Builders of small assembly and handling machines need a motorized linear module: a straight axis that carries a tool or gripper along a machine beam and pushes with it. They want it complete with servo motor and brake, ready to connect to a drive in their cabinet. It usually hangs under the beam with its load below, and sometimes stands upright. Space at the beam's end is short, while the room above the beam is free.

The axis works indoors in dust and light debris, at 10 to 40 °C, for whole shifts. It must be greased without being opened. After a power cut it must hold its load and still know its position. It is a middle-priced industrial product; reliability counts for more than the lowest price.

The machine gives these interfaces:

- The beam is 50 mm deep. It locates the axis on 9 mm centring rings at 40 mm pitch, and clamps hold it by its sides.
- Load plates take M4 screws in two rows 54 mm apart, with 4 mm dowels on 65 x 54 mm.
- The motor has a 40 mm pilot, a 63 mm bolt circle and a 9 x 20 mm shaft, so that another can be fitted.
- The cabinet supplies a 560 V servo bus and 24 V for the brake.

| Target | Value |
|---|---|
| Payload | 20 kg level, 10 kg upright |
| Working stroke | at least 270 mm |
| Speed | 500 mm/s |
| Thrust at the load face | 780 N lasting, 2,100 N peak |
| Positioning over the stroke, warm | within 0.2 mm |
| Length x width x height, with motor | at most 600 x 110 x 225 mm |
| Mass with motor | at most 7.5 kg |
| Volume | 400 a year |

## Design

## What the thrust and speed ask for

Moving 20 kg level is easy. The 2,100 N peak sizes the screw, bearings and end blocks, and 500 mm/s sets the screw's speed. Upright, 10 kg pulls with only 98 N, but it must not fall.

| Choice | Option | Result |
|---|---|---|
| Drive | Toothed belt along the axis | 780 N on a 15.3 mm radius needs 12 N m, hence a gearbox |
| | Sliding screw, 5 mm lead | at 35% efficiency 780 N needs 1.8 N m, and the nut wears |
| | **Ball screw, 5 mm lead** | at 85% it needs 0.73 N m |
| Motor | In line | 450 + 20 + 32 + 187 = 689 mm before any coupling; the limit is 600 |
| | **Folded back, side belt** | 537 mm |
| Closing the slots | Bellows | only 30 mm of spare stroke for both folded packs |
| | **Travelling strips** | take no stroke |

## A 12 mm screw at 6,000 rpm

500 mm/s over a 5 mm lead is 6,000 rpm. The groove leaves a 9.9 mm root, and the span is 466 mm, fixed at the drive end and supported at the other. The permissible speed is 15.1 x 10⁷ x 9.9 / 466² = 6,900 rpm, with the usual 20% reserve included. Buckling needs about 9 kN.

Two angular contact bearings, 10 x 26 x 8, take thrust both ways in the drive block. A threaded ring clamps their outer rings: 30 N m / (0.2 x 28 mm) gives 5.4 kN. The far 608 bearing floats, so the screw can grow.

The nut sits in the carriage's yoke behind a threaded retainer. The retainer is aluminium like the carriage, so only the nut's 36 mm of steel lags in growth: 0.4 µm per degree, against about 0.7 with a steel retainer.

## Folding the motor over a 50 mm beam

Two 32-tooth pulleys and a 105-tooth belt of 3 mm pitch stand (105 − 32) x 3 / 2 = 109.5 mm apart. Less 21 mm to the base and 29 mm to the motor's side, that leaves 59.5 mm for the beam, or 57.5 mm with the motor at the near end of its ±2 mm slots.

The drive limits torque to 2 N m, which is 131 N at the belt. With 80 N preload in each span, the slack side keeps about 15 N. Slit cone bushes clamp the pulleys without keys. The four motor screws draw against one U-shaped nut strip, and a tension screw pulls that strip toward an anchor in the housing's end.

## Guides in a 39 mm frame

The strips return through hollows under the rails, where only 2.4 mm of floor remains. That is too little for rail screws. The rails therefore have dovetail feet in milled seats, and a groove rolled into each inner lip closes the seat. Shims behind the four runners set the preload.

Peak thrust at the load face acts 19 mm from the screw: 2,100 x 19 / 66 / 2 = 302 N per runner. A quarter of the payload's weight adds 49 N. The runners are rated at 3.7 kN.

## Slots, strips and overtravel

The carriage's 8 mm ribs pass through 10 mm slots beside a fixed cover. A 12 mm polyurethane strip overlaps each slot by 1 mm a side. It turns on rollers in the end blocks, and felt wipes it.

Left open, the six 10 mm grease ports would lead dust straight into the guide space. A TPU plug closes each: its bead snaps in behind the frame's 2 mm wall and stays 0.5 mm clear of the carriage.

The frame leaves 450 − 125 − 15 = 310 mm between buffers. The drive stops 5 mm short of each, so 300 mm is usable. A buffer pressed at peak thrust sees 2,100 N / 330 mm² = 6.4 MPa.

## Motor, brake and position

A frameless kit gives 0.73 N m lasting and 3.4 N m peak. The rear bearing is clamped against the brake's back and locates the shaft, so the 0.2 mm brake gap doesn't depend on the housing's growth. The front bearing floats on a wave spring. The brake's 1.8 N m compares with 98 x 0.005 / 2π = 0.08 N m from the upright load.

The absolute encoder counts 4,096 turns, and the travel between the buffers needs 62. Insulating cups, filled with resin, enclose both end turns.

## Pieces at 400 a year

Long constant sections suit extrusion: the frame alone uses 180 m a year. Functional faces are then milled. Flat metal pieces are laser cut, which needs no tool.

| Pieces | Material | Process |
|---|---|---|
| Frame, carriage, central cover, belt housing, switch holders | aluminium 6063-T6 | extruded, machined, anodised |
| Motor and rear housings | aluminium 6063-T6 | extruded, bored, milled, painted |
| End blocks, encoder cap | aluminium 6061-T6 | milled from plate |
| Pulleys | aluminium 6061-T6 | toothed bar, turned |
| Nut retainer, pulley flanges | aluminium 6061-T6 | turned |
| Bearing rings | steel 11SMnPb30 | turned, blackened |
| Cone bushes | steel C45 | turned, reamed, slit |
| Motor shaft | 42CrMo4 | turned, ground |
| Lid, end covers, band clamps | aluminium 5052-H32 | laser cut |
| Nut strip, anchor, buffer washers | steel S235 | laser cut, zinc plated |
| Turning guides; rollers | acetal | moulded; turned |
| Port plugs | TPU | moulded |
| Buffers; scrapers; cap gasket | TPU; felt; NBR | cut from tube; die cut; laser cut |
| Winding cups, lead guard | phenolic laminate | turned from tube |
| Winding and switch boards | FR4 | etched |

Rails, runners, screw with nut, bearings, belt, motor kit, brake, encoder and connector are bought. Rails and runners are made to order and don't swap with catalogue guides.

## Leads

No cable moves inside the axis. A twin connector on the motor swivels 150° each way; one barrel carries power and brake, the other the encoder. Phase, brake and thermistor leads plug into a ring board behind the winding. Two magnetic switches on the frame report set places, by which the controller notices a jumped or broken belt.

## Building and servicing it

1. Stake the rails, measure over their raceways, choose the shims and run in the carriage with screw and nut.
2. Draw in the strips and clamp them. Fit the end blocks, centre each by the carriage, then ream and pin.
3. Fit the central cover, belt housing and tensioner.
4. Build and test the motor aside and mount it.
5. Push on both pulleys with the belt, clamp them, tension the belt and close the housing.
6. Slide the switches along their groove, then press in the port plugs, whose heads stand 1 mm proud in the switches' way.

Three ports in each side reach the grease nipples with the carriage's middle parked 231 mm from the frame's drive end. Their plugs are pulled for greasing and pressed back after it. A new strip is pulled in by the old one. The belt is reached under the lid.

## Check against the brief

| Target | Verdict |
|---|---|
| 20 kg level, 10 kg upright | met for runner load (302 + 49 = 351 N of 3.7 kN) and thrust (98 N of 780 N) with the load's centre near the load face; longer overhangs and the hold of the staked rails to be tested |
| Hold and know position after a power cut | level: met while the belt is whole; upright: missed as it stands, because a broken belt drops the load |
| Stroke 270 mm | met, 300 mm |
| 500 mm/s | to be tested: the screw's 6,000 rpm lies below its permissible 6,900, but the nut's own speed limit is not yet confirmed; its maker must allow 12 mm x 6,000 rpm = 72,000, or a faster nut is needed |
| 780 / 2,100 N | to be tested: at 85% from motor to carriage, 0.73 N m gives 780 N and 2 N m gives 2,136 N, with almost no reserve for more friction, which would call for a stronger motor kit, a higher drive limit and more belt preload; heating and belt too; screw life over whole shifts must be worked out from the nut's load rating and the duty cycle |
| 0.2 mm | to be tested: 0.05 mm lead error per 300 mm, plus about 0.09 mm growth at 20 K |
| 600 x 110 x 225 mm | met, 537 x 99.5 x 203 mm; 205 mm with the motor fully drawn out; whether the screw's brake for upright use fits in the 600 − 537 = 63 mm left is to be checked |
| 7.5 kg | about 6.2 kg estimated, without the screw's brake; to be weighed |
| 50 mm beam | met, 57.5 mm at worst |
| Rings, load plate, motor flange | met: 9 mm seats at 40 mm pitch; M4 rows 54 mm apart, 4 mm dowels on 65 x 54 mm; 40 mm pilot, 63 mm circle, 9 x 20 mm shaft |
| Side clamps | open: a groove runs along each side, but the buyer must give the clamps' profile |
| 560 V bus, 24 V | brake met, 24 V; motor open: its phase plug is rated at 600 V, so how far the bus rises in braking must be known; above 600 V it needs a plug with a higher rating, and above 630 V another connector too |
| Dust, 10 to 40 °C | to be tested: strips, the plugs in the six grease ports, and temperature |
| Regreasing closed | met; only the port plugs come out |
| Price | not costed; quotes for 400 a year are still to be sought |

Weak spots, of which I accept only the fourth; the others stay open:

- The brake sits on the motor's side of the belt, so a broken belt drops an upright load. Nobody may stand beneath it without a further catch. Before the axis is released for upright use, the screw itself must get a brake that also acts when the belt breaks. The model doesn't have this brake yet. Its place at the screw's far end, its 24 V leads and what tells it that the belt has broken must be worked out. So must its gap: that end floats and shifts about 0.11 mm at 20 K, while a brake like the motor's allows 0.15 mm in all.
- The belt housing stands 16.7 mm past the load face. A load plate must not reach over the drive end; whether the buyer's plates keep clear is to be asked.
- The buffers are sized for a push at peak thrust. A full-speed crash is untested, and its energy, with that of the spinning parts, must first be worked out against the buffers.
- Staked rails can't be replaced singly.
- Phenolic cups limit the winding's temperature, which needs a heat run.
- The nut's clamping falls as the carriage warms, and must be worked out against peak thrust and checked hot.

design.py (build123d, millimetres) builds the pieces and their assembly, and ends with product, the parts list, where each made piece names the folder of its shop programs. Its other words: bodies: what moves as one, the first standing still; joins: how the copies of a body hold; joints: a tree, each at 0 in the pose drawn; holds_by: the pair that keeps a setting, or hand, or load; stops: copies that meet at the end of a range; couples: gears, screws, belts and cables; cables: drawn only; order: each copy with the way it comes from, and how far; show: about six seconds of the product at work; stands: false if it is held, hung or bolted down; mounted: what a wall, door or bench holds; in_place: wound, tied or threaded where it sits; carries: the load of its use; yearly: how many are made in a year; spec: the ratings, loads, sizes and flows of such a product; drives: what moves each axis; tools: tool points with their payload; unit: two parts of one bought reducer or screw; tolerances: datums, sizes and fits that matter, by piece. Part 1 of 3:

FILE: design.py
"""Ball screw linear module 90 x 40 with a timing belt side drive and a folded-back servo motor, lying base up."""
import math
from typing import NamedTuple

from build123d import *


# ---- Module. Its pieces are drawn base down: x from the frame's drive end, y from the middle, z from the base.
FRAME_L, FRAME_W, FRAME_H, FRAME_WALL = 450, 90, 39, 2
SIDE = FRAME_W / 2
SCREW_H = 21  # screw axis over the base
RECESS_D, RECESS_DEPTH, RECESS_FIRST = 9, 2.1, 20
RECESS_PITCH, RECESSES = 40, 5
LONG_RECESS = (368, 425)
BASE_LINE_Y = 23
PORT_X, PORT_PITCH, PORT_H = 231, 33, 28.6
PORT_D, PORT_DEPTH = 10, 3
PORT_PLUG_HEAD, PORT_PLUG_BEAD, PORT_PLUG_L = (12.6, 1), 10.6, 2.5  # the head ends below the switch groove, the bead short of the carriage
END_SCREW_Y, END_SCREW_LOW, END_SCREW_HIGH = 38.4, 8.8, 35.4
RAIL_Y, RAIL_SEAT, RAIL_TOP, RAIL_W = 24, 10.3, 25.4, 14.5
DOVETAIL_W, DOVETAIL_H, DOVETAIL_ANGLE = 15, 3.2, 60
SEAT_PLAY, STAKE_Y, STAKE_W = 0.3, 16, 1  # a seat is milled this much wider than the foot, and closed by a groove rolled into its inner lip
STAKE_DEPTH = 2 * SEAT_PLAY * DOVETAIL_H / STAKE_W
RAIL_FOOT = [(DOVETAIL_W / 2 - h / math.tan(math.radians(DOVETAIL_ANGLE)), RAIL_SEAT + h) for h in (0, DOVETAIL_H)]
BALL_D, BALL_Y, BALL_H = 4, 31.3, 20.4
RACEWAY_R, CONTACT_ANGLE = 0.53 * BALL_D, 45
RUNNER_L, RUNNER_CAP_L, RUNNER_IN = 36, 7, 32
RUNNER_OUT, RUNNER_LOW, RUNNER_SEAT = 40.2, 14.8, 26
SHIM_T, SHOULDER_H = 0.3, 3  # the shims behind the runners set the guide's preload
SHOULDER_Y = RUNNER_OUT + SHIM_T
RUNNER_SCREW_X, RUNNER_SCREW_Y, RETURN_CAP_SCREW = 11, 36.8, (36.5, 22.8)
CARRIAGE_L, CARRIAGE_SIDE, CARRIAGE_H = 125, 42, 40
WING_H, YOKE_LOW, YOKE_TOP = 31.3, 6.2, 36.6
RIB_Y, RIB_W, RIB_L = 27, 8, 101
MAGNET_X, MAGNET = 10.5, (10, 5, 3)  # gives 24 mT at Hall switches that need 6.8
NIPPLE_Y, NIPPLE_FLAT_W = CARRIAGE_SIDE - 0.6, 6
SCREW_D, LEAD, NUT_D = 12, 5, 24
NUT_L, NUT_SEAT = 36, 68
RETAINER_THREAD, RETAINER_DEPTH, RING_THREAD, MOTOR_RING_THREAD = 26, 9, 28, 24  # fine threads of pitch 1
THREADED_RINGS = {RETAINER_THREAD: (17, NUT_SEAT - NUT_L, 23.6, 24, 4), RING_THREAD: (19, 10.5, 25.6, 3, 4),
                  MOTOR_RING_THREAD: (15, 7, 21.6, 1.6, 2)}  # bore, length, diameter and length of the nose, spanner holes
NUT_X = NUT_SEAT - NUT_L - CARRIAGE_L / 2
DRIVE_BLOCK_L, FAR_BLOCK_L, PAD_W, PAD_H = 32, 20, 60, 2.5
CORNER_Y, CORNER_H, DRIVE_SCREW_SEAT, FAR_SCREW_SEAT = 33.5, 30.5, 25, 15
NOTCH_Y, NOTCH_W, NOTCH_DEPTH = 11, 11, 6
NOTCH_H = 8
PILOT_D, PILOT_L = 34, 2
FIXED_SHOULDER, FIXED_BEARING, FLOATING_X, SMALL_BEARING = 6.5, (10, 26, 8), FRAME_L + 6, (8, 22, 7)
FIXED_END = FIXED_SHOULDER + 2 * FIXED_BEARING[2]
RING_THREAD_END, PILOT_FIT = FIXED_END + 1.6, PILOT_D - 0.04
JOURNAL_D, JOURNAL_END, FAR_BORE_DEPTH = 8, -59, 17.5
RELIEF_D, TAKE_UP, LOCK_THREAD_END = 8.6, 1, FIXED_END + 10  # the locknut's thread ends in a relief that reaches under the bearing
BLOCK_PIN, BLOCK_PIN_IN, BLOCK_PIN_Y, BLOCK_PIN_H = (4, 20), 8, 10.3, 4
BEARING_GRIP = 0.006  # ground seats k5
BUFFER_D, BUFFER_SEAT, BUFFER_BORE = 26, 25.4, 16  # polyurethane of 92 Shore A, 6.4 MPa at the peak thrust
BUFFER_GROOVE = (BUFFER_D + 0.2, 1.2)  # the buffer swells into it behind the seat
BUFFER_IN, BUFFER_OUT = 2.5, 7.5
BUFFER_WASHER = (14, BUFFER_SEAT - 0.3, 2)
WASHER_SEAT = BUFFER_IN + BUFFER_WASHER[2]
COVER_HALF, COVER_T, COVER_RIB_Y = 22, 1.5, 13.5
COVER_SEAT, TONGUE_HALF, TONGUE_L = 35.8, 17.6, 10
BAND_W, BAND_T, ROLLER_D, ROLLER_X = 12, 0.8, 8, 5
ROLLER_LOW, ROLLER_HIGH, PIN_D, PIN_L = 9.4, 32.7, 3, 15.8  # the pins are needle rollers DIN 5402-3
BAND_H, ROLLER_BORE, COVER_RECESS_L = ROLLER_HIGH + ROLLER_D / 2, PIN_D + 0.2, TONGUE_L + 0.5
POCKET_W, POCKET_LOW, POCKET_HIGH, POCKET_DEPTH = 16.2, 3.4, 37.9, 11.5
CLAMP_L, CLAMP_T, CLAMP_X = 11.6, 2, 56.5
SCRAPER = (12, 12, 2)  # the band squeezes it by 15%
HOLDER_X, HOLDER_L, HOLDER_T, HOLDER_LOW = (145, 350), 45, 8.5, 16
SLOT_FLOOR, SLOT_LIP, SLOT_LOW, SLOT_MOUTH = 41.8, 43.8, 34, (35.1, 37.8)  # inside of the switch groove
HOLDER_SCREW_X, HOLDER_SCREW_H, HOOK_L, HOLDER_RELIEF = 18, sum(SLOT_MOUTH) / 2, 30, 0.3
REBATE_Y, REBATE_H = 42, 33.8
SWITCH_BOARD, SWITCH_X, SWITCH_H, SWITCH_ROOM = (32, 10, 1), -3, 25, 4.6
SWITCH_PLUG_L = 5

# ---- Belt drive. Its pieces: x as in the module, y from the middle, z from the screw axis toward the motor.
CASE_W, CASE_T, CASE_LOW, CASE_HIGH = 65, 35, -32, 146
CASE_BACK, CASE_FRONT, CASE_LINE_X = -DRIVE_BLOCK_L, -DRIVE_BLOCK_L - CASE_T, -55.5
CASE_FLOOR, CASE_WALL, CASE_SCREW_Y = 4, 3, 20.5
CASE_SCREW_Z, TENSION_TRAVEL = 12, 4
END_COVER_W, END_COVER_T, END_COVER_SCREW_X, END_COVER_SCREW_Y = 61.5, 2, -51.5, 26.5
LID_W, LID_T, LID_X = 61.6, 1.5, CASE_FRONT + 1.4
BELT_PITCH, BELT_TEETH, BELT_W, PULLEY_TEETH = 3, 105, 15, 32  # HTD 315-3M-15
CENTRES = (BELT_TEETH - PULLEY_TEETH) * BELT_PITCH / 2
PULLEY_D, PULLEY_L, PULLEY_X = 29.8, 19, -37
GROOVE_R, GROOVE_DEPTH = 0.95, 1.25
FLANGE_D, FLANGE_SEAT_D, FLANGE_SEAT_L, FLANGE_T = 35, 26, 1.5, 1
FLANGE_FIT, FLANGE_FLARE = FLANGE_SEAT_D - 0.04, 0.3
TAPER_D, TAPER, BUSH_GAP, BUSH_FLANGE = 12.1, 0.1, 1, 3.5
BUSH_CIRCLE, BUSH_SLIT, BUSH_GRIP = 19.5, 1, 0.01  # shaft ends k6, drawn at their upper limit, in bores H7
STRIP_W, STRIP_T, STRIP_OPENING = 54, 6, FLANGE_D + 2
ANCHOR_W, ANCHOR_H, ANCHOR_SEAT, ANCHOR_SCREW_Y = 30, 7, 4, 10
ANCHOR_Z = CENTRES + (STRIP_W + TENSION_TRAVEL) / 2 + 0.2

# ---- Motor. Its pieces: x from the flange face toward the rear, y and z from the shaft.
MOTOR_W, MOTOR_FLANGE, FLUTE_END, MOTOR_SEAM = 58, 7.5, 50, 90
COLLAR_END, REAR_END, MOTOR_L = 94, 170, 187
FACE = MOTOR_W / 2
MOTOR_PILOT_D, MOTOR_PILOT_L, MOTOR_CIRCLE = 40, 2.5, 63  # flange 40 / 63, shaft end 9 x 20
SHAFT_END_D, SHAFT_END_L = 9, 20  # flange 40 / 63, shaft end 9 x 20
MOTOR_HOLE, PILOT_SLOT = MOTOR_CIRCLE / 2 * math.cos(math.radians(45)), MOTOR_PILOT_D + 0.1
FLANGE_CORNER, BLEND = 3, 2
FLUTE = [(15, FACE), (17.9, 17.9, 5), (FACE, 15)]  # corner outlines, from the top face round to the side face
SHOULDER = [(18, FACE), (19.6, 26.6, 2.5), (23.7, 23.7), (26.6, 19.6, 2.5), (FACE, 18)]
WAIST = [(17.5, FACE), (20, 25.5), (23, 13, 2.5), (28, 12.5), (FACE, 11.5)]
STATOR_D, STATOR_BORE, STACK_X = 48, 28.8, 26
STACK_L, END_TURNS, END_TURNS_D, SLOTS = 42, 9, 44, 9
CUP_FLOOR, CUP_PLAY, BOARD_LIFT = 1, 0.2, 2  # insulating cups over the end turns; the rear one lifts the board clear of its floor
STATOR_SEAT = STATOR_D - 0.08  # the housing is shrunk on at 160 C; half of the grip is left at 100 C
ROTOR_D, ROTOR_BORE, POLES = 28, 14, 6
SEAL, SEAL_X, WAVE_SPRING, WAVE_TURNS = (12, 22, 5), -1, (22.6, 27.4, 2.8), 3
FRONT_BEARING, FRONT_BEARING_X = (12, 28, 8), 7  # it floats on the wave spring
SPRING_SEAT = FRONT_BEARING_X - WAVE_SPRING[2]
SPIGOT_L, SPIGOT_RING_X, BRAKE_ROOM_D = 6, 87, 43
BULKHEAD_X, ENCODER_ROOM_X, ENCODER_ROOM_D = 147, 163, 40
REAR_BEARING_END = BULKHEAD_X + SMALL_BEARING[2]  # clamped against the brake's back, the rear bearing locates the shaft
MOTOR_RING_END = REAR_BEARING_END + THREADED_RINGS[MOTOR_RING_THREAD][3]
BRAKE_D, BRAKE_L, ARMATURE_D, ARMATURE_L, ARMATURE_T = 36, 26, 34, 13.8, 5
BRAKE_GAP, BRAKE_SHIM = 0.2, (12, 18, 0.5)
BRAKE_X = BULKHEAD_X - BRAKE_L
HUB_X = BRAKE_X - BRAKE_GAP - ARMATURE_L
HUB_SHOULDER = HUB_X - BRAKE_SHIM[2]
GUARD_BORE, GUARD_WALL, GUARD_LAP = 22, 1.5, 10
HUB_D, KEY, BULKHEAD_CIRCLE = 12, (10, 4, 4), 31
KEY_X, KEY_FLOOR, HUB_SCREW_X = (HUB_X + BRAKE_X) / 2, 3.5, HUB_X + 4
CLIP_GROOVE = (7, 0.95)  # DIN 6799
STUB_D, STUB_X, SHAFT_L = 6, 157, 168
ENCODER_D, ENCODER_L, ENCODER_X, ENCODER_FLANGE = 37, 20, 161.5, 5
ENCODER_HUB_D, ENCODER_HUB_END = 10, SHAFT_L + 5
ENCODER_PLUG, ENCODER_PLUG_X, ENCODER_PLUG_Z = (11, 4, 14), 165.5, 10.5
TIE_Y, TIE_Z, TIE_SEAT, CONTACT_WASHER = 16.6, 22.4, 143.5, (3.2, 5.5, 0.45)
CABLE_WAY_D, CABLE_WAY_Y, CABLE_WAY_Z, EARTH_Y = 8, 3.5, 21.7, -5.5
PLUG_WAY_D, PLUG_WAY_Z, PLUG_WAY_DEPTH = 12, 20, 38  # the cable way's wide mouth passes the encoder plug on its lead
CABLE_HOLE_D, CABLE_HOLE_DEPTH, LUG_REACH, LUG_BARREL = 16, 12, 7.5, 5
WINDING_BOARD, PAD_CIRCLE = (44.4, 29, 1.6), 33.6
START_ANGLES, STAR_ANGLES, THERMISTOR_ANGLES = (329, 419, 401), (81, 99, 117), (180, 194)  # where the winding's wires come up to the board
WINDING_BOARD_X = STACK_X + STACK_L + END_TURNS + CUP_FLOOR + BOARD_LIFT
# Plugs on the winding board: angle, length and width of the socket, its height, and the height with the plug
BOARD_PLUGS = {"Phase": (365, 9.7, 3.8, 10, 17), "Brake": (277, 5.5, 4, 5.5, 9), "Control": (230, 9.5, 4, 5.5, 9)}
PHASE_PITCH, SOCKET_WALL, SLACK_CIRCLE = 3, 0.6, 39
CAP_FLANGE, CAP_R = 4.5, 26.5
GASKET_T, GASKET_ROOM, GASKET_W = 1, 0.8, 46  # squeezed by 20% when the cap seats on its two lands
CAP_RIB, CAP_WALL, CAP_SCREW_Y = (56.6, 23), 4, 24
CAP_L = MOTOR_L - REAR_END
CONNECTOR_X, FOOT_W, FOOT_H, FOOT_SCREW = 138, 28, 5.5, 11.5
NECK_D, NECK_H = 23, 8.5
BARREL_Y, BARREL_Z, SLEEVE_D = 12, 16, 18.6
SLEEVE_END, BARREL_D, BARREL_L = 40, 15, 9
HEAD_ROWS = [(-13, 4, 9, 26.5, 2.5), (-10.5, 9, 9, 28, 3), (-5, 13, 9, 28.5, 3), (3, 16, 9, 28.5, 3.5), (13, 20, 8.5, 27.5, 5.5), (22, 22, 6, 26, 9)]  # x, half width, bottom, top, radius

BUTTON_HEAD_H = 1.65
AXIS_Z = BUTTON_HEAD_H + END_COVER_T - CASE_LOW
MOTOR_Z = AXIS_Z + CENTRES
TRAVEL = (BUFFER_OUT + CARRIAGE_L / 2 - PORT_X, FRAME_L - BUFFER_OUT - CARRIAGE_L / 2 - PORT_X)
PITCH = {2: 0.4, 2.5: 0.45, 3: 0.5, 4: 0.7}
BOTH = (-1, 1)


class Holes(NamedTuple):
    """Like holes: their mouths, the way in, and the size and depth of the finished hole."""
    name: str
    at: list
    way: tuple
    d: float
    depth: float
    kind: str = "drill"  # or "tap", "ream"
    through: bool = False
    counterbore: tuple = ()
    countersink: float = 0

    @property
    def drill_d(self):
        return self.d - {"drill": 0, "ream": 0.1, "tap": PITCH.get(self.d)}[self.kind]

    @property
    def drill_depth(self):
        return self.depth + (0 if self.through else {"drill": 0, "ream": 0.6, "tap": self.d / 2}[self.kind])


def on_circle(d, angles):
    return [(d / 2 * math.cos(math.radians(a)), d / 2 * math.sin(math.radians(a))) for a in angles]


END_SCREWS = [(s * END_SCREW_Y, h) for h in (END_SCREW_LOW, END_SCREW_HIGH) for s in BOTH]
PORTS = [PORT_X + k * PORT_PITCH for k in (-1, 0, 1)]
RECESS_X = [RECESS_FIRST + k * RECESS_PITCH for k in range(RECESSES)]
CASE_SCREWS = [(a * CASE_SCREW_Y, b * CASE_SCREW_Z) for a in BOTH for b in BOTH]
MOTOR_SCREWS = [(a * MOTOR_HOLE, b * MOTOR_HOLE) for a in BOTH for b in BOTH]
TIES = [(a * TIE_Y, b * TIE_Z) for a in BOTH for b in BOTH]
BUSH_SCREWS = on_circle(BUSH_CIRCLE, (60, 180, 300))
BRAKE_SCREWS, ENCODER_SCREWS = (on_circle(BULKHEAD_CIRCLE, a) for a in ((45, 135, 225, 315), (0, 180)))
WIRE_PADS = on_circle(PAD_CIRCLE, START_ANGLES + STAR_ANGLES + THERMISTOR_ANGLES)
BLOCK_PINS = [(s * BLOCK_PIN_Y, BLOCK_PIN_H) for s in BOTH]

# ---- Drilled, tapped and reamed holes, each in its piece's coordinates
FRAME_THREADS = [Holes("end block threads", [(x, y, h) for y, h in END_SCREWS], (way, 0, 0), 4, 12, "tap") for x, way in ((0, 1), (FRAME_L, -1))]
FRAME_PIN_HOLES = [Holes("pin holes 4 H7", [(x, y, h) for y, h in BLOCK_PINS], (way, 0, 0), BLOCK_PIN[0], BLOCK_PIN_IN, "ream") for x, way in ((0, 1), (FRAME_L, -1))]
LOAD_THREADS = Holes("load threads", [(x, s * RIB_Y, CARRIAGE_H) for x in (-46, -19, 19, 46) for s in BOTH], (0, 0, -1), 4, 8, "tap")
LOAD_DOWELS = Holes("dowel holes 4 H7", [(a * 32.5, b * RIB_Y, CARRIAGE_H) for a in BOTH for b in BOTH], (0, 0, -1), 4, 6, "ream")
CLAMP_THREADS = Holes("band clamp threads", [(a * CLAMP_X, b * RIB_Y, BAND_H) for b in BOTH for a in BOTH], (0, 0, -1), 2, 6, "tap")
RUNNER_HOLES = Holes("runner screw holes", [(a * PORT_PITCH + c * RUNNER_SCREW_X, b * RUNNER_SCREW_Y, WING_H) for a in BOTH for b in BOTH for c in BOTH], (0, 0, -1), 3.4, WING_H - RUNNER_SEAT, through=True, counterbore=(6, 3.1))
NUT_LOCK_THREAD = Holes("nut locking thread", [(NUT_X + NUT_L / 2, 0, YOKE_TOP)], (0, 0, -1), 3, 4.2, "tap", True)
NIPPLE_SEATS = {s: Holes("nipple seats", [(k * PORT_PITCH, s * NIPPLE_Y, PORT_H) for k in (-1, 0, 1)], (0, -s, 0), 3, 5.5, "ream") for s in BOTH}
NUT_GREASE_WAYS = {s: Holes("grease way to the nut", [(0, s * NIPPLE_Y, PORT_H)], (0, -s, 0), 2.9, 32.5) for s in BOTH}
RUNNER_GREASE_WAYS = Holes("grease ways to the runners", [(a * PORT_PITCH, b * RUNNER_SCREW_Y, RUNNER_SEAT) for a in BOTH for b in BOTH], (0, 0, 1), 2, 2.6)
DRIVE_BLOCK_HOLES = Holes("screw holes", [(0, y, h) for y, h in END_SCREWS], (-1, 0, 0), 4.5, DRIVE_SCREW_SEAT, through=True)
FAR_BLOCK_HOLES = DRIVE_BLOCK_HOLES._replace(depth=FAR_SCREW_SEAT)
DRIVE_PIN_HOLES = Holes("pin holes 4 H7", [(-DRIVE_BLOCK_L, y, h) for y, h in BLOCK_PINS], (1, 0, 0), BLOCK_PIN[0], DRIVE_BLOCK_L, "ream", True, counterbore=(4.5, 18))
FAR_PIN_HOLES = Holes("pin holes 4 H7", [(NOTCH_DEPTH - FAR_BLOCK_L, y, h) for y, h in BLOCK_PINS], (1, 0, 0), BLOCK_PIN[0], FAR_BLOCK_L - NOTCH_DEPTH, "ream", True)
COVER_THREADS = Holes("cover threads", [(-TONGUE_L / 2, s * COVER_RIB_Y, COVER_SEAT) for s in BOTH], (0, 0, -1), 3, 5.6, "tap")
CASE_THREADS = Holes("belt housing threads", [(-DRIVE_BLOCK_L, y, SCREW_H + z) for y, z in CASE_SCREWS], (1, 0, 0), 4, 9.5, "tap")
COVER_HOLES = Holes("screw holes", [(x, s * COVER_RIB_Y, FRAME_H) for x in (-TONGUE_L / 2, FRAME_L + TONGUE_L / 2) for s in BOTH], (0, 0, -1), 3.4, FRAME_H - COVER_SEAT, through=True, countersink=6.72)
CLAMP_HOLE = Holes("screw hole", [(0, 0, CLAMP_T)], (0, 0, -1), 2.4, CLAMP_T, through=True, countersink=4.48)
HOLDER_THREADS = Holes("set screw threads", [(s * HOLDER_SCREW_X, HOLDER_RELIEF, HOLDER_SCREW_H) for s in BOTH], (0, 1, 0), 2.5, 7 - HOLDER_RELIEF, "tap", True)
CASE_HOLES = Holes("screw holes", [(CASE_BACK, y, z) for y, z in CASE_SCREWS], (-1, 0, 0), 4.5, CASE_FLOOR, through=True)
END_COVER_THREADS = [Holes("end cover threads", [(END_COVER_SCREW_X, s * END_COVER_SCREW_Y, z) for s in BOTH], (0, 0, way), 3, 8, "tap") for z, way in ((CASE_LOW, 1), (CASE_HIGH, -1))]
PULLEY_THREADS = Holes("bush threads", [(x, y, PULLEY_L) for x, y in BUSH_SCREWS], (0, 0, -1), 2.5, 7.5, "tap")
BUSH_HOLES = Holes("screw holes", [(x, y, PULLEY_L + BUSH_GAP + BUSH_FLANGE) for x, y in BUSH_SCREWS], (0, 0, -1), 2.9, BUSH_FLANGE, through=True)
JACKING_THREADS = Holes("jacking threads", [(x, y, PULLEY_L + BUSH_GAP + BUSH_FLANGE) for x, y in on_circle(BUSH_CIRCLE, (100, 260))], (0, 0, -1), 2.5, BUSH_FLANGE, "tap", True)
STRIP_THREADS = Holes("motor screw threads", [(y, z, STRIP_T) for y, z in MOTOR_SCREWS], (0, 0, -1), 4, STRIP_T, "tap", True)
TENSION_THREAD = Holes("tension screw thread", [(0, STRIP_W / 2, STRIP_T / 2)], (0, -1, 0), 3, (STRIP_W - STRIP_OPENING) / 2, "tap", True)
TENSION_HOLE = Holes("tension screw hole", [(0, 0, STRIP_T / 2)], (0, 1, 0), 3.4, ANCHOR_SEAT, through=True)
ANCHOR_HOLES = Holes("screw holes", [(s * ANCHOR_SCREW_Y, ANCHOR_H / 2, STRIP_T) for s in BOTH], (0, 0, -1), 3.4, STRIP_T, through=True)
ANCHOR_THREADS = Holes("anchor threads", [(CASE_BACK, y, ANCHOR_Z + z) for y, z, _ in ANCHOR_HOLES.at], (-1, 0, 0), 3, CASE_FLOOR, "tap", True)
FLANGE_HOLES = Holes("flange holes", [(0, y, z) for y, z in MOTOR_SCREWS], (1, 0, 0), 4.5, MOTOR_FLANGE, through=True)
TIE_THREADS = Holes("tie screw threads", [(MOTOR_SEAM, y, z) for y, z in TIES], (-1, 0, 0), 3, 7.5, "tap")
BRAKE_HOLES = Holes("brake screw holes", [(ENCODER_X, y, z) for y, z in BRAKE_SCREWS], (-1, 0, 0), 2.9, ENCODER_X - BULKHEAD_X, through=True, counterbore=(5, 3))
ENCODER_THREADS = Holes("encoder threads", [(ENCODER_X, y, z) for y, z in ENCODER_SCREWS], (-1, 0, 0), 2.5, 6, "tap")
SHAFT_THREAD = Holes("encoder hub thread", [(SHAFT_L, 0, 0)], (-1, 0, 0), 3, 8, "tap")
WIRE_HOLES = Holes("wire holes", [(x, y, END_TURNS + CUP_FLOOR) for x, y in WIRE_PADS], (0, 0, -1), 1.5, CUP_FLOOR, through=True)
GUARD_HOLES = [Holes("way to the hub's set screw", [(HUB_SCREW_X, 0, -GUARD_BORE / 2 - GUARD_WALL)], (0, 0, 1), 4, 3, through=True),
               Holes("way for the feeler gauge", [(BRAKE_X, 0, -BRAKE_D / 2 - 2)], (0, 0, 1), 6, 4, through=True)]
EARTH_THREAD = Holes("earth thread", [(ENCODER_ROOM_X, EARTH_Y, CABLE_WAY_Z)], (-1, 0, 0), 3, 6.5, "tap")
CAP_THREADS = Holes("cap threads", [(REAR_END, s * CAP_SCREW_Y, 0) for s in BOTH], (-1, 0, 0), 3, 7.5, "tap")
FOOT_THREADS = Holes("connector threads", [(CONNECTOR_X + a * FOOT_SCREW, b * FOOT_SCREW, FACE) for a in BOTH for b in BOTH], (0, 0, -1), 2.5, 5.5, "tap")
CABLE_WAY = Holes("cable way", [(REAR_END, CABLE_WAY_Y, CABLE_WAY_Z)], (-1, 0, 0), CABLE_WAY_D, 70)
PLUG_WAY = Holes("way for the encoder plug", [(REAR_END, CABLE_WAY_Y, PLUG_WAY_Z)], (-1, 0, 0), PLUG_WAY_D, PLUG_WAY_DEPTH, through=True)
CAP_HOLES = Holes("screw holes", [(CAP_L, s * CAP_SCREW_Y, 0) for s in BOTH], (-1, 0, 0), 3.4, CAP_L, through=True, counterbore=(6, 3.5))


# ---- Features that many pieces share
def outline(corners):
    """A sketch through corners (u, v), or (u, v, radius) where one is rounded."""
    with BuildSketch() as sketch:
        turn = sum(a[0] * b[1] - a[1] * b[0] for a, b in zip(corners, corners[1:] + corners[:1]))
        Polygon(*[c[:2] for c in corners[::1 if turn > 0 else -1]], align=None)
        for u, v, radius in (c for c in corners if len(c) == 3):
            fillet(sketch.vertices().sort_by_distance((u, v, 0))[0], radius)
    return sketch.sketch


def flipped(corners, a=-1, b=1):
    return [(a * c[0], b * c[1], *c[2:]) for c in corners][::a * b]


def both_sides(half):
    return half + flipped(half)


def four_corners(corner):
    return corner + flipped(corner, 1, -1) + flipped(corner, -1, -1) + flipped(corner)


def across(x):
    return Plane.YZ.offset(x)


def turned(corners, mode=Mode.ADD):
    """Revolves corners (diameter, z) about Z."""
    revolve(Plane.XZ * outline([(c[0] / 2, *c[1:]) for c in corners]), Axis.Z, mode=mode)


def turned_along(corners, height=0, mode=Mode.ADD):
    """Revolves corners (diameter, x) about a line along X."""
    revolve(Plane.XY.offset(height) * outline([(x, d / 2) for d, x in corners]), Axis((0, 0, height), (1, 0, 0)), mode=mode)


def to_axis(corners):
    return [(0, corners[0][1]), *corners, (0, corners[-1][1])]


def cut_holes(*groups):
    for h in groups:
        mouth = [(h.d, 0)]
        if h.counterbore:
            mouth = [(h.counterbore[0], 0), h.counterbore, (h.d, h.counterbore[1])]
        if h.countersink:
            mouth = [(h.countersink, 0), (h.d, (h.countersink - h.d) / 2)]
        pilot = [(h.drill_d, h.depth), (h.drill_d, h.drill_depth)] if h.drill_depth > h.depth else []
        tip = h.drill_depth + (0 if h.through else h.drill_d / 2 * math.tan(math.radians(20)))
        half = Plane.XZ * outline([(d / 2, z) for d, z in [(0, 0), *mouth, (h.d, h.depth), *pilot, (0, tip)]])
        with Locations(*[Plane(at, z_dir=h.way) for at in h.at]):
            add(Solid.revolve(half.face(), 360, Axis.Z), mode=Mode.SUBTRACT)


def ring(bore, outside, width):
    with BuildPart() as part:
        turned([(bore, 0), (outside, 0), (outside, width), (bore, width)])
    return part.part


def plate(length, width, thickness, radius):
    with BuildPart() as part:
        with BuildSketch():
            RectangleRounded(length, width, radius)
        extrude(amount=thickness)
    return part.part


# ---- Module
def frame_section(staked, stock=0):
    """The channel, with a clamp groove and a switch groove in each side. staked: with the seats closed on the rails. stock: what the extrusion carries in them."""
    # Band grooves, rail seats and the hollows for the returning bands
    inner, slot = SIDE - FRAME_WALL, RIB_Y + RIB_W / 2 + 1
    base = [(BASE_LINE_Y - 0.5, 0), (BASE_LINE_Y, 0.3), (BASE_LINE_Y + 0.5, 0), (SIDE, 0, 1)]
    clamp_groove = [(SIDE, 5.4), (43.3, 5.4), (43.3, 4.4), (41.6, 4.4), (41.6, 11), (43.3, 11), (43.3, 10), (SIDE, 10)]
    switch_groove = [(SIDE, SLOT_MOUTH[0]), (SLOT_LIP, SLOT_MOUTH[0]), (SLOT_LIP, SLOT_LOW), (SLOT_FLOOR, SLOT_LOW), (SLOT_FLOOR, SLOT_MOUTH[1]), (SIDE, SLOT_MOUTH[1]), (SIDE, FRAME_H, 0.5)]
    band_groove = [(slot, FRAME_H, 0.4), (slot, 37.8), (slot + 1.5, 37.8), (slot + 1.5, 36.4), (slot, 36.4), (slot, 35.2)]
    room = [(34, 32.2, 1), (inner, 32.2, 1), (inner, RAIL_FOOT[-1][1], 1.5)]
    (wide, floor), (narrow, lip) = RAIL_FOOT
    foot = [(wide - 2 * stock, floor + stock), (narrow - stock, lip)]
    seat = [(RAIL_Y + y, h) for y, h in foot[::-1]] + [(RAIL_Y - y - (0 if staked else SEAT_PLAY), h) for y, h in foot]
    if staked:
        seat += [(STAKE_Y + STAKE_W / 2, lip), (STAKE_Y, lip - STAKE_DEPTH), (STAKE_Y - STAKE_W / 2, lip)]
    trough = [(14.6, RAIL_FOOT[-1][1], 1), (6.4, 5.3, 2)]
    with BuildSketch() as section:
        add(outline(both_sides(base + clamp_groove + switch_groove + band_groove + room + seat + trough)))
        with Locations(*[(s * 24, 5) for s in BOTH]):
            RectangleRounded(20, 5.8, 1, mode=Mode.SUBTRACT)
        with Locations(*END_SCREWS):
            Circle(FRAME_THREADS[0].drill_d / 2, mode=Mode.SUBTRACT)
    return section.sketch


def base_recesses():
    """Seats for centring rings of 9 mm."""
    with BuildSketch() as recesses:
        with Locations(*[(x, 0) for x in RECESS_X]):
            Circle(RECESS_D / 2)
        with Locations((sum(LONG_RECESS) / 2, 0)):
            SlotCenterToCenter(LONG_RECESS[1] - LONG_RECESS[0], RECESS_D)
    return recesses.sketch


def frame_with(staked):
    with BuildPart() as frame:
        extrude(across(0) * frame_section(staked), FRAME_L)
        extrude(base_recesses(), RECESS_DEPTH, mode=Mode.SUBTRACT)
        with Locations(*[(x, s * SIDE, PORT_H) for x in PORTS for s in BOTH]):  # grease ports
            Cylinder(PORT_D / 2, 2 * PORT_DEPTH, rotation=(90, 0, 0), mode=Mode.SUBTRACT)
        cut_holes(*FRAME_THREADS, *FRAME_PIN_HOLES)
    return frame.part


def make_frame():
    """With the rails staked in: a wedge wheel comes down through the open top and rolls each inner lip over the foot, which drives the rail against the milled outer flank."""
    return frame_with(staked=True)


def make_port_plug():
    """Keeps dust out of a grease port: its bead snaps in behind the frame's wall, and its head stops it outside."""
    (head_d, head_t), bead, end = PORT_PLUG_HEAD, PORT_PLUG_BEAD, -PORT_PLUG_L
    with BuildPart() as plug:
        shank = [(PORT_D - 0.4, end), (bead, end + 0.3), (bead, -FRAME_WALL), (PORT_D + 0.1, -FRAME_WALL), (PORT_D + 0.1, 0)]
        turned(to_axis(shank + [(head_d, 0), (head_d, head_t - 0.4), (head_d - 0.8, head_t)]))
    return plug.part


def raceway():
    """A gothic arch about the ball's centre, with a relief at its root."""
    with BuildSketch() as arch:
        for centre, mode in zip(on_circle(2 * RACEWAY_R - BALL_D, (CONTACT_ANGLE, -CONTACT_ANGLE)), (Mode.ADD, Mode.INTERSECT)):
            with Locations(centre):
                Circle(RACEWAY_R, mode=mode)
        Rectangle(BALL_D + 0.6, 0.8)
    return arch.sketch


def make_rail():
    half, ball = RAIL_W / 2, BALL_Y - RAIL_Y
    foot = [(*RAIL_FOOT[0], 0.4), RAIL_FOOT[1]]  # without its serration
    mouth = [(half, BALL_H - 2.4), (half - 2, BALL_H), (half, BALL_H + 2.4)]
    with BuildPart() as rail:
        extrude(across(1) * outline(both_sides(foot + [(half, 14.4), (half, RAIL_TOP, 0.6)])), FRAME_L - 2)
        chamfer(rail.edges().filter_by(Plane.YZ), 0.3)
        with BuildSketch(across(0)):
            add([outline(mouth), outline(flipped(mouth))])
            with Locations((0, BALL_H)), PolarLocations(ball, 2):
                add(raceway())
        extrude(amount=FRAME_L, mode=Mode.SUBTRACT)
    return rail.part


def runner_section(top):
    return outline([(RUNNER_IN, RUNNER_LOW, 0.6), (RUNNER_OUT, RUNNER_LOW, 0.6), (RUNNER_OUT, top, 0.4), (RUNNER_IN, top, 0.4)])


def make_runner_block():
    """Steel body with its row of loaded balls, return bore and grease inlet."""
    with BuildPart() as runner:
        extrude(across(0) * runner_section(RUNNER_SEAT), RUNNER_L / 2, both=True)
        with Locations((0, BALL_Y, BALL_H)), GridLocations(BALL_D + 0.2, 0, 8, 1):
            Sphere(BALL_D / 2, rotation=(90, 0, 0))
        with Locations((0, 37.4, 17.8)):
            Cylinder(BALL_D / 2 + 0.1, RUNNER_L, rotation=(0, 90, 0), mode=Mode.SUBTRACT)
        with Locations((0, RUNNER_SCREW_Y, RUNNER_SEAT)):
            Hole(1, 8)
            with GridLocations(2 * RUNNER_SCREW_X, 0, 2, 1):
                Hole(1.5, 5.6)
        with Locations(*[(s * RUNNER_L / 2, *RETURN_CAP_SCREW) for s in BOTH]):
            Cylinder(1, 9, rotation=(0, 90, 0), mode=Mode.SUBTRACT)
    return runner.part


def make_return_cap():
    with BuildPart() as cap:
        extrude(across(0) * runner_section(RUNNER_SEAT - 0.3), RUNNER_CAP_L / 2, both=True)
        with Locations((0, BALL_Y, BALL_H)):  # wiper
            Cylinder(BALL_D / 2 - 0.1, RUNNER_CAP_L, rotation=(0, 90, 0))
        with Locations((0, *RETURN_CAP_SCREW)):
            Cylinder(1.1, RUNNER_CAP_L, rotation=(0, 90, 0), mode=Mode.SUBTRACT)
    return cap.part


def carriage_section(stock=0):
    """stock: what the extrusion carries on the ribs and the runner seats."""
    yoke = [(6.1, YOKE_LOW, 2), (14.8, 14.9, 2), (14.8, RUNNER_SEAT + 0.3, 1), (RUNNER_IN - 1, RUNNER_SEAT + 0.3), (RUNNER_IN - 1, RUNNER_SEAT - stock)]
    wing = [(SHOULDER_Y - stock, RUNNER_SEAT - stock), (SHOULDER_Y - stock, RUNNER_SEAT - SHOULDER_H), (CARRIAGE_SIDE, RUNNER_SEAT - SHOULDER_H), (CARRIAGE_SIDE, WING_H, 0.5), (33, WING_H, 0.5)]
    rib = [(RIB_Y + RIB_W / 2, 34.6), (RIB_Y + RIB_W / 2, CARRIAGE_H + stock), (RIB_Y - RIB_W / 2, CARRIAGE_H + stock), (RIB_Y - RIB_W / 2, 34.4, 0.5)]
    with BuildSketch() as section:
        add(outline(both_sides(yoke + wing + rib + [(8.8, 34.4, 1), (6.4, YOKE_TOP, 1)])))
        with Locations((0, SCREW_H)):
            Circle(SCREW_D / 2 + 1.5, mode=Mode.SUBTRACT)
    return section.sketch


def magnet_slot():
    length, _, height = MAGNET
    with BuildSketch(Plane.XZ.offset(-CARRIAGE_SIDE)) as slot, Locations((MAGNET_X, PORT_H)):
        SlotCenterToCenter(length, height + 0.2)
    return slot.sketch


def make_carriage():
    end = -CARRIAGE_L / 2
    with BuildPart() as carriage:
        extrude(across(end) * carriage_section(), CARRIAGE_L)
        with Locations(*[(a * CARRIAGE_L / 2, b * RIB_Y, CARRIAGE_H) for a in BOTH for b in BOTH]):  # seats of the band clamps
            Box(CARRIAGE_L - RIB_L, RIB_W, 2 * (CARRIAGE_H - BAND_H), mode=Mode.SUBTRACT)
        with Locations(*[(x - PORT_X, s * CARRIAGE_SIDE, PORT_H) for x in PORTS for s in BOTH]):  # flats that sink the nipples' heads
            Box(NIPPLE_FLAT_W, 2 * (CARRIAGE_SIDE - NIPPLE_Y), PORT_D + 2, mode=Mode.SUBTRACT)
        extrude(magnet_slot(), MAGNET[1], mode=Mode.SUBTRACT)
        nut_bore = [(RETAINER_THREAD, 0), (RETAINER_THREAD, RETAINER_DEPTH), (RETAINER_THREAD - 1, RETAINER_DEPTH),
                    (RETAINER_THREAD - 1, RETAINER_DEPTH + 2), (NUT_D, RETAINER_DEPTH + 2), (NUT_D, NUT_SEAT)]
        turned_along(to_axis([(d, end + x) for d, x in nut_bore]), SCREW_H, Mode.SUBTRACT)
        cut_holes(LOAD_THREADS, LOAD_DOWELS, CLAMP_THREADS, RUNNER_HOLES, NUT_LOCK_THREAD, RUNNER_GREASE_WAYS, *NUT_GREASE_WAYS.values(), *NIPPLE_SEATS.values())
    return carriage.part


def make_grease_nipple():
    with BuildPart() as nipple:
        barbs = [c for z in (0.6, 1.6, 2.6) for c in ((2.8, z), (3.05, z), (3.05, z + 0.5))]
        turned([(3.4, -0.6), (4.4, -0.6), (4.4, 0), (2.8, 0), *barbs, (2.6, 3.5), (1, 3.5), (1, 1)])
    return nipple.part


def make_ball_screw():
    """Right-hand screw with its machined ends; its z is the module's x. The groove runs out through the far shoulder, where the nut is wound on."""
    clip, (groove_d, groove_w) = FLOATING_X + SMALL_BEARING[2], CLIP_GROOVE
    with BuildPart() as screw:
        journal = [(7, JOURNAL_END), (JOURNAL_D + BUSH_GRIP, JOURNAL_END + 0.5), (JOURNAL_D + BUSH_GRIP, -LOCK_THREAD_END), (9, -LOCK_THREAD_END), (10, 0.5 - LOCK_THREAD_END)]
        relief = [(10, -FIXED_END - 1.5), (RELIEF_D, -FIXED_END - 0.3, 0.6), (RELIEF_D, TAKE_UP - FIXED_END, 0.6), (10, TAKE_UP - FIXED_END)]
        drive_end = journal + relief + [(10, -FIXED_SHOULDER)]
        far_end = [(8 + BEARING_GRIP, FLOATING_X), (8 + BEARING_GRIP, clip), (groove_d, clip), (groove_d, clip + groove_w), (8, clip + groove_w), (8, clip + 2.5), (7, clip + 3)]
        turned(to_axis(drive_end + [(SCREW_D, -FIXED_SHOULDER), (SCREW_D, FLOATING_X)] + far_end))
        turn = Edge.make_helix(LEAD, LEAD, SCREW_D / 2 + 0.05)
        groove = Solid.sweep(Face(Wire.make_circle(1.1, Plane(turn @ 0, z_dir=(0, 1, 0)))), turn, is_frenet=True)
        with Locations(*[(0, 0, k * LEAD) for k in range(FLOATING_X // LEAD + 1)]):
            add(groove, mode=Mode.SUBTRACT)
    return screw.part


def make_ball_nut():
    d, middle = NUT_D - 0.02, NUT_L / 2
    with BuildPart() as nut:
        turned([(SCREW_D + 0.1, 0), (d - 1, 0), (d, 0.5), (d, NUT_L - 0.5), (d - 1, NUT_L), (SCREW_D + 0.1, NUT_L)])
        with BuildSketch(Plane.YZ.offset(-NUT_D / 2)), Locations((0, middle)):  # keyway for the locking screw
            SlotOverall(12, 3.1, rotation=90)
        extrude(amount=1.5, mode=Mode.SUBTRACT)
        with Locations((0, 0, -NUT_X)):  # grease groove and inlet
            Torus(NUT_D / 2 + 0.7, 1.7, mode=Mode.SUBTRACT)
            Cylinder(1, NUT_D, rotation=(90, 0, 0), mode=Mode.SUBTRACT)
    return nut.part


def threaded_ring_sizes(thread):
    """A threaded ring's sizes, and its holes for the pin spanner."""
    bore, length, nose, nose_l, count = THREADED_RINGS[thread]
    pins = Holes("spanner holes", [(x, y, length) for x, y in on_circle((bore + thread - 1) / 2, range(0, 360, 360 // count))], (0, 0, -1), 2, 3)
    return bore, length, nose, nose_l, pins


def threaded_ring(thread):
    bore, length, nose, nose_l, pins = threaded_ring_sizes(thread)
    with BuildPart() as part:
        turned([(bore, 0), (nose, 0), (nose, nose_l), (thread, nose_l + 1.2), (thread, length), (bore, length)])
        cut_holes(pins)
    return part.part


def make_nut_retainer():
    """Of aluminium, so that its long nose grows with the carriage and keeps the nut clamped when warm. Its thread is anodised against galling."""
    return threaded_ring(RETAINER_THREAD)


def make_bearing_ring():
    return threaded_ring(RING_THREAD)


def make_motor_bearing_ring():
    return threaded_ring(MOTOR_RING_THREAD)


def make_locknut():
    with BuildPart() as nut:
        turned([(10, 0), (14, 0), (18, 1.5), (18, 7.5), (17, 8), (10, 8)])
        with Locations((0, 0, 8)), PolarLocations(9, 4):
            Box(3, 3, 10, mode=Mode.SUBTRACT)
    return nut.part


def block_section():
    return outline(both_sides([(SIDE, 0, 1), (SIDE, FRAME_H, 1)]))


def guide_pockets():
    with BuildSketch() as pockets:
        with Locations(*[(s * RIB_Y, (POCKET_LOW + POCKET_HIGH) / 2) for s in BOTH]):
            RectangleRounded(POCKET_W, POCKET_HIGH - POCKET_LOW, 2.1)
    return pockets.sketch


def cover_recess():
    return outline(both_sides([(TONGUE_HALF + 0.2, COVER_SEAT, 1.6), (TONGUE_HALF + 0.2, FRAME_H + 4)]))


def head_recesses():
    """Counterbores near the base, open corners on the carriage side."""
    corner = [(CORNER_Y, CORNER_H, 4), (SIDE + 6, CORNER_H), (SIDE + 6, FRAME_H + 6), (CORNER_Y, FRAME_H + 6)]
    with BuildSketch() as recesses:
        add([outline(corner), outline(flipped(corner))])
        with Locations(*END_SCREWS[:2]):
            Circle(4)
    return recesses.sketch


def end_notches():
    with BuildSketch() as notches:
        with Locations(*[(s * NOTCH_Y, 0) for s in BOTH]):
            RectangleRounded(NOTCH_W, 2 * NOTCH_H, 3.5)
    return notches.sketch


def end_block(length, screw_holes, bore):
    """What both end blocks share. The face toward the frame lies at x = 0."""
    extrude(across(0) * block_section(), -length)
    extrude(across(0) * guide_pockets(), -POCKET_DEPTH, mode=Mode.SUBTRACT)
    chamfer([edge for mouth in faces().sort_by(Axis.X)[-1].inner_wires() for edge in mouth.edges()], 0.3)
    extrude(across(0) * cover_recess(), -COVER_RECESS_L, mode=Mode.SUBTRACT)
    extrude(across(-screw_holes.depth) * head_recesses(), -length, mode=Mode.SUBTRACT)
    groove_d, groove_w = BUFFER_GROOVE
    seat = [(BUFFER_SEAT + 0.6, 0), (BUFFER_SEAT, -0.3), (BUFFER_SEAT, groove_w - BUFFER_IN), (groove_d, groove_w - BUFFER_IN), (groove_d, -BUFFER_IN)]
    behind = [(BUFFER_SEAT, -BUFFER_IN), (BUFFER_SEAT, -WASHER_SEAT), (SMALL_BEARING[1] + 0.6, -WASHER_SEAT), (SMALL_BEARING[1], -WASHER_SEAT - 0.3), (SMALL_BEARING[1], -bore)]
    turned_along(to_axis(seat + behind), SCREW_H, Mode.SUBTRACT)
    cut_holes(screw_holes, COVER_THREADS)


def make_drive_block():
    end, seat = DRIVE_BLOCK_L + PILOT_L, FIXED_BEARING[1]
    with BuildPart() as block:
        end_block(DRIVE_BLOCK_L - PAD_H, DRIVE_BLOCK_HOLES, FIXED_SHOULDER)
        with Locations((PAD_H / 2 - DRIVE_BLOCK_L, 0, FRAME_H / 2)):
            Box(PAD_H, PAD_W, FRAME_H)
        turned_along(to_axis([(PILOT_FIT, -DRIVE_BLOCK_L), (PILOT_FIT, 0.4 - end), (PILOT_FIT - 0.8, -end)]), SCREW_H)
        bore = [(seat, FIXED_SHOULDER), (seat, FIXED_END), (RING_THREAD - 1, FIXED_END), (RING_THREAD - 1, RING_THREAD_END), (RING_THREAD, RING_THREAD_END), (RING_THREAD, end)]
        turned_along(to_axis([(d, -x) for d, x in bore]), SCREW_H, Mode.SUBTRACT)
        cut_holes(CASE_THREADS, DRIVE_PIN_HOLES)
    return block.part


def make_far_block():
    with BuildPart() as block:
        end_block(FAR_BLOCK_L, FAR_BLOCK_HOLES, FAR_BORE_DEPTH)
        extrude(across(-FAR_BLOCK_L) * end_notches(), NOTCH_DEPTH, mode=Mode.SUBTRACT)
        with Locations(*[(-FAR_BLOCK_L / 2, s * SIDE, FRAME_H) for s in BOTH]):  # the switch holders slide in and out here
            Box(FAR_BLOCK_L, 2 * (SIDE - REBATE_Y), 2 * (FRAME_H - REBATE_H), mode=Mode.SUBTRACT)
        cut_holes(FAR_PIN_HOLES)
    return block.part


def make_buffer():
    return ring(BUFFER_BORE, BUFFER_D, BUFFER_IN + BUFFER_OUT)


def make_buffer_washer():
    """Backs the buffer's whole face, and leads its force into the block, past the bearing."""
    return ring(*BUFFER_WASHER)


def cover_section():
    under = FRAME_H - COVER_T
    rib = [(COVER_RIB_Y - 4.7, under, 1), (COVER_RIB_Y - 3, COVER_SEAT), (COVER_RIB_Y + 2.6, COVER_SEAT), (TONGUE_HALF, under)]
    band_groove = [(19.2, under), (19.2, 35.2, 0.5), (COVER_HALF, 35.2, 0.4), (COVER_HALF, 36.4), (COVER_HALF - 1.5, 36.4), (COVER_HALF - 1.5, 37.8), (COVER_HALF, 37.8)]
    return outline(both_sides(rib + band_groove + [(COVER_HALF, FRAME_H, 0.4)]))


def tongue_cuts():
    with BuildSketch() as cuts:
        with Locations(*[(x, s * (TONGUE_HALF + 3.5)) for x in (-TONGUE_L / 2, FRAME_L + TONGUE_L / 2) for s in BOTH]):
            RectangleRounded(TONGUE_L + 3.4, 7, 1.7)
    return cuts.sketch


def make_central_cover():
    with BuildPart() as cover:
        extrude(across(-TONGUE_L) * cover_section(), FRAME_L + 2 * TONGUE_L)
        extrude(tongue_cuts(), FRAME_H, mode=Mode.SUBTRACT)
        cut_holes(COVER_HOLES)
    return cover.part


def make_cover_band():
    """An open strip: from one end of the carriage's rib round four rollers and through the frame's hollow to the other. Each end is punched for its clamp screw."""
    length, height = FRAME_L + 2 * ROLLER_X + ROLLER_D, ROLLER_HIGH - ROLLER_LOW + ROLLER_D
    with BuildPart() as band:
        with BuildSketch(Plane.XZ), Locations((FRAME_L / 2, (ROLLER_LOW + ROLLER_HIGH) / 2)):
            RectangleRounded(length + 2 * BAND_T, height + 2 * BAND_T, ROLLER_D / 2 + BAND_T)
            RectangleRounded(length, height, ROLLER_D / 2, mode=Mode.SUBTRACT)
        extrude(amount=BAND_W / 2, both=True)
        with Locations((PORT_X, 0, BAND_H)):
            Box(RIB_L + 0.4, BAND_W, 4, mode=Mode.SUBTRACT)
            with GridLocations(2 * CLAMP_X, 0, 2, 1):
                Cylinder(1, 4, mode=Mode.SUBTRACT)
    return band.part


def make_band_clamp():
    with BuildPart() as clamp:
        add(plate(CLAMP_L, RIB_W, CLAMP_T, 1))
        cut_holes(CLAMP_HOLE)
    return clamp.part


def make_turning_guide():
    """Two cheeks on a web: carries two band rollers in an end block's pocket."""
    depth, half, cheek, middle = POCKET_DEPTH - 0.2, POCKET_W / 2 - 0.1, 1.7, (POCKET_LOW + POCKET_HIGH) / 2
    draft = depth * math.tan(math.radians(0.6))
    with BuildPart() as guide:
        with BuildSketch(across(0)), Locations((0, middle)):
            RectangleRounded(2 * half, POCKET_HIGH - POCKET_LOW - 0.3, 2.1)
        extrude(amount=depth, dir=(-1, 0, 0), taper=0.6)
        gap = half - cheek
        extrude(outline([(-2, -gap), (-2, gap), (-depth, gap + draft), (-depth, -gap - draft)]), FRAME_H, mode=Mode.SUBTRACT)
        with Locations((0, 0, ROLLER_LOW - 2), (0, 0, ROLLER_HIGH + 2)):
            Box(4, 2 * gap, ROLLER_D + 6, mode=Mode.SUBTRACT)
        with Locations((-ROLLER_X, 0, ROLLER_LOW), (-ROLLER_X, 0, ROLLER_HIGH)):
            Cylinder(PIN_D / 2, POCKET_W, rotation=(90, 0, 0), mode=Mode.SUBTRACT)
    return guide.part


def make_band_roller():
    return ring(ROLLER_BORE, ROLLER_D, BAND_W)


def make_scraper():
    return plate(*SCRAPER, 1)


def holder_section():
    """Seen along the frame, y from the frame's side. The set screws bear on the groove's floor: they draw the hook against its lip and press the toe on the frame."""
    face = [(0, HOLDER_LOW), (4.5, HOLDER_LOW, 2), (HOLDER_T, 18.5, 1.5), (HOLDER_T, 22.5, 0.5), (6.3, 22.5, 0.5), (6.3, 26.5, 0.5), (HOLDER_T, 26.5, 0.5), (HOLDER_T, 29, 0.5), (7, 30.5, 0.5), (7, FRAME_H, 1), (HOLDER_RELIEF, FRAME_H)]
    lip, low, high, tip = SLOT_LIP - SIDE, SLOT_MOUTH[0] + 0.2, SLOT_MOUTH[1] - 0.2, SLOT_LOW + 0.2
    hook = [(HOLDER_RELIEF, high), (lip - 1.4, high, 0.4), (lip - 1.4, tip, 0.4), (lip, tip), (lip, low), (HOLDER_RELIEF, low)]
    toe = [(HOLDER_RELIEF, HOLDER_LOW + 2.5), (0, HOLDER_LOW + 2)]
    return outline(face + hook + toe)


def switch_pocket():
    start, half = SWITCH_X - SWITCH_BOARD[0] / 2 - 2, SWITCH_BOARD[1] / 2 + 0.3
    return outline([(start, SWITCH_H - half, 3.2), (HOLDER_L / 2 + 6, SWITCH_H - half), (HOLDER_L / 2 + 6, SWITCH_H + half), (start, SWITCH_H + half, 3.2)])


def make_switch_holder():
    with BuildPart() as holder:
        extrude(across(0) * holder_section(), HOLDER_L / 2, both=True)
        extrude(Plane.XZ * switch_pocket(), -SWITCH_ROOM, mode=Mode.SUBTRACT)
        with Locations(*[(s * HOLDER_L / 2, HOLDER_RELIEF, HOLDER_SCREW_H) for s in BOTH]):
            Box(HOLDER_L - HOOK_L, 4, 6, align=(Align.CENTER, Align.MAX, Align.CENTER), mode=Mode.SUBTRACT)
        cut_holes(HOLDER_THREADS)
    return holder.part

def make_switch_plug():
    """Closes the holder's pocket, and takes the machine's sensor cable."""
    with BuildPart() as plug:
        Box(SWITCH_BOARD[1] + 0.5, SWITCH_ROOM - HOLDER_RELIEF, SWITCH_PLUG_L, align=(Align.CENTER, Align.CENTER, Align.MIN))
        with BuildSketch(Plane.XY.offset(SWITCH_PLUG_L)):
            Trapezoid(8.5, 3, 75)
            with GridLocations(2, 0, 3, 1):
                Circle(0.35, mode=Mode.SUBTRACT)
        extrude(amount=-3.5, mode=Mode.SUBTRACT)
    return plug.part


def make_switch_board():
    return plate(*SWITCH_BOARD, 1)


# ---- Belt drive
def case_section():
    """A channel with two screw ports and two grooves for the lid."""
    out, inner, floor, port, groove = CASE_W / 2, CASE_W / 2 - CASE_WALL, CASE_BACK - CASE_FLOOR, END_COVER_SCREW_X, LID_W / 2 + 0.3
    outside = [(CASE_BACK, out, 1.5), (CASE_LINE_X + 0.6, out), (CASE_LINE_X, out - 0.4), (CASE_LINE_X - 0.6, out), (CASE_FRONT, out, 0.5), (CASE_FRONT, inner)]
    lid_groove = [(LID_X - 0.1, inner), (LID_X - 0.1, groove), (LID_X + LID_T + 0.2, groove), (LID_X + LID_T + 0.2, inner)]
    boss = [(port - 3.2, inner, 1), (port - 3.2, 24.1, 2.5), (port + 3.2, 24.1, 2.5), (port + 3.2, inner, 1)]
    half = outside + lid_groove + boss + [(floor, inner, 1)]
    with BuildSketch() as section:
        add(outline(half + flipped(half, 1, -1)))
        for s in BOTH:
            with Locations((port, s * END_COVER_SCREW_Y)):
                Circle(END_COVER_THREADS[0].drill_d / 2, mode=Mode.SUBTRACT)
            with Locations((port, s * (END_COVER_SCREW_Y - 2))):
                Rectangle(1.3, 4, mode=Mode.SUBTRACT)
    return section.sketch


def motor_slots():
    with BuildSketch() as slots, Locations((0, CENTRES)):
        SlotCenterToCenter(TENSION_TRAVEL, PILOT_SLOT, rotation=90)
        with Locations(*MOTOR_SCREWS):
            SlotCenterToCenter(TENSION_TRAVEL, 4.5, rotation=90)
    return slots.sketch


def make_belt_housing():
    with BuildPart() as case:
        extrude(Plane.XY.offset(CASE_LOW) * case_section(), CASE_HIGH - CASE_LOW)
        with BuildSketch(across(CASE_BACK)):
            Circle(PILOT_D / 2)
            add(motor_slots())
        extrude(amount=-CASE_FLOOR, mode=Mode.SUBTRACT)
        cut_holes(CASE_HOLES, ANCHOR_THREADS, *END_COVER_THREADS)
    return case.part


def make_housing_lid():
    return plate(CASE_HIGH - CASE_LOW - 0.5, LID_W, LID_T, 1)


def make_end_cover():
    half = [(CASE_FRONT, END_COVER_W / 2, 1), (CASE_BACK - 2.5, END_COVER_W / 2, 1.5), (CASE_BACK, END_COVER_W / 2 - 2.5, 1.5)]
    with BuildPart() as cover:
        extrude(outline(half + flipped(half, 1, -1)), END_COVER_T)
        with Locations(*[(END_COVER_SCREW_X, s * END_COVER_SCREW_Y) for s in BOTH]):
            Hole(1.7)
    return cover.part


def pulley_section():
    """Toothed bar, HTD 3M."""
    with BuildSketch() as section:
        Circle(PULLEY_D / 2)
        with PolarLocations(PULLEY_D / 2, PULLEY_TEETH):
            SlotOverall(2 * GROOVE_DEPTH, 2 * GROOVE_R, mode=Mode.SUBTRACT)
        fillet([v for v in section.vertices() if math.hypot(v.X, v.Y) > PULLEY_D / 2 - 0.01], 0.25)
    return section.sketch


def taper_at(z):
    return TAPER_D + TAPER * z, z


def pulley_with(rim):
    """rim: the corners (diameter, z) from an end face to the flange's seat."""
    with BuildPart() as pulley:
        extrude(Plane.XY.offset(FLANGE_SEAT_L) * pulley_section(), PULLEY_L - 2 * FLANGE_SEAT_L)
        turned(to_axis(rim + [(d, PULLEY_L - z) for d, z in rim[::-1]]))
        turned(to_axis([taper_at(0), taper_at(PULLEY_L)]), Mode.SUBTRACT)
        cut_holes(PULLEY_THREADS)
    return pulley.part


TURNED_RIM = [(FLANGE_FIT - 0.6, 0), (FLANGE_FIT, 0.3)]
FLANGE_FACE = [(PULLEY_D + 1, FLANGE_T), (FLANGE_D, FLANGE_T - FLANGE_FLARE)]


def make_pulley():
    """With both rims rolled out over the flanges."""
    proud = FLANGE_SEAT_L - FLANGE_T
    return pulley_with([(FLANGE_FIT - 2.4, 0), (FLANGE_FIT - 1.4, 0.4), (FLANGE_FIT - 0.4, 0), (FLANGE_FIT + 0.8, 0.1), (FLANGE_FIT + 0.8, proud), (FLANGE_FIT, proud)])


def make_pulley_flange():
    with BuildPart() as flange:
        turned([(FLANGE_SEAT_D, 0), (FLANGE_SEAT_D, FLANGE_T), *FLANGE_FACE, (FLANGE_D, 0)])
    return flange.part


BUSH_PROFILE = [taper_at(2), taper_at(PULLEY_L + BUSH_GAP), (25, PULLEY_L + BUSH_GAP), (25, PULLEY_L + BUSH_GAP + BUSH_FLANGE)]


def taper_bush(bore):
    """Three screws draw the slit cone into the pulley, and it closes on the shaft. Two of them, moved to the jacking threads, free it."""
    with BuildPart() as bush:
        turned([(bore, BUSH_PROFILE[0][1]), *BUSH_PROFILE, (bore, BUSH_PROFILE[-1][1])])
        Box(FLANGE_D, BUSH_SLIT, 2 * PULLEY_L, align=(Align.MIN, Align.CENTER, Align.MIN), mode=Mode.SUBTRACT)
        cut_holes(BUSH_HOLES, JACKING_THREADS)
    return bush.part


def make_screw_bush():
    return taper_bush(JOURNAL_D)


def make_motor_bush():
    return taper_bush(SHAFT_END_D)
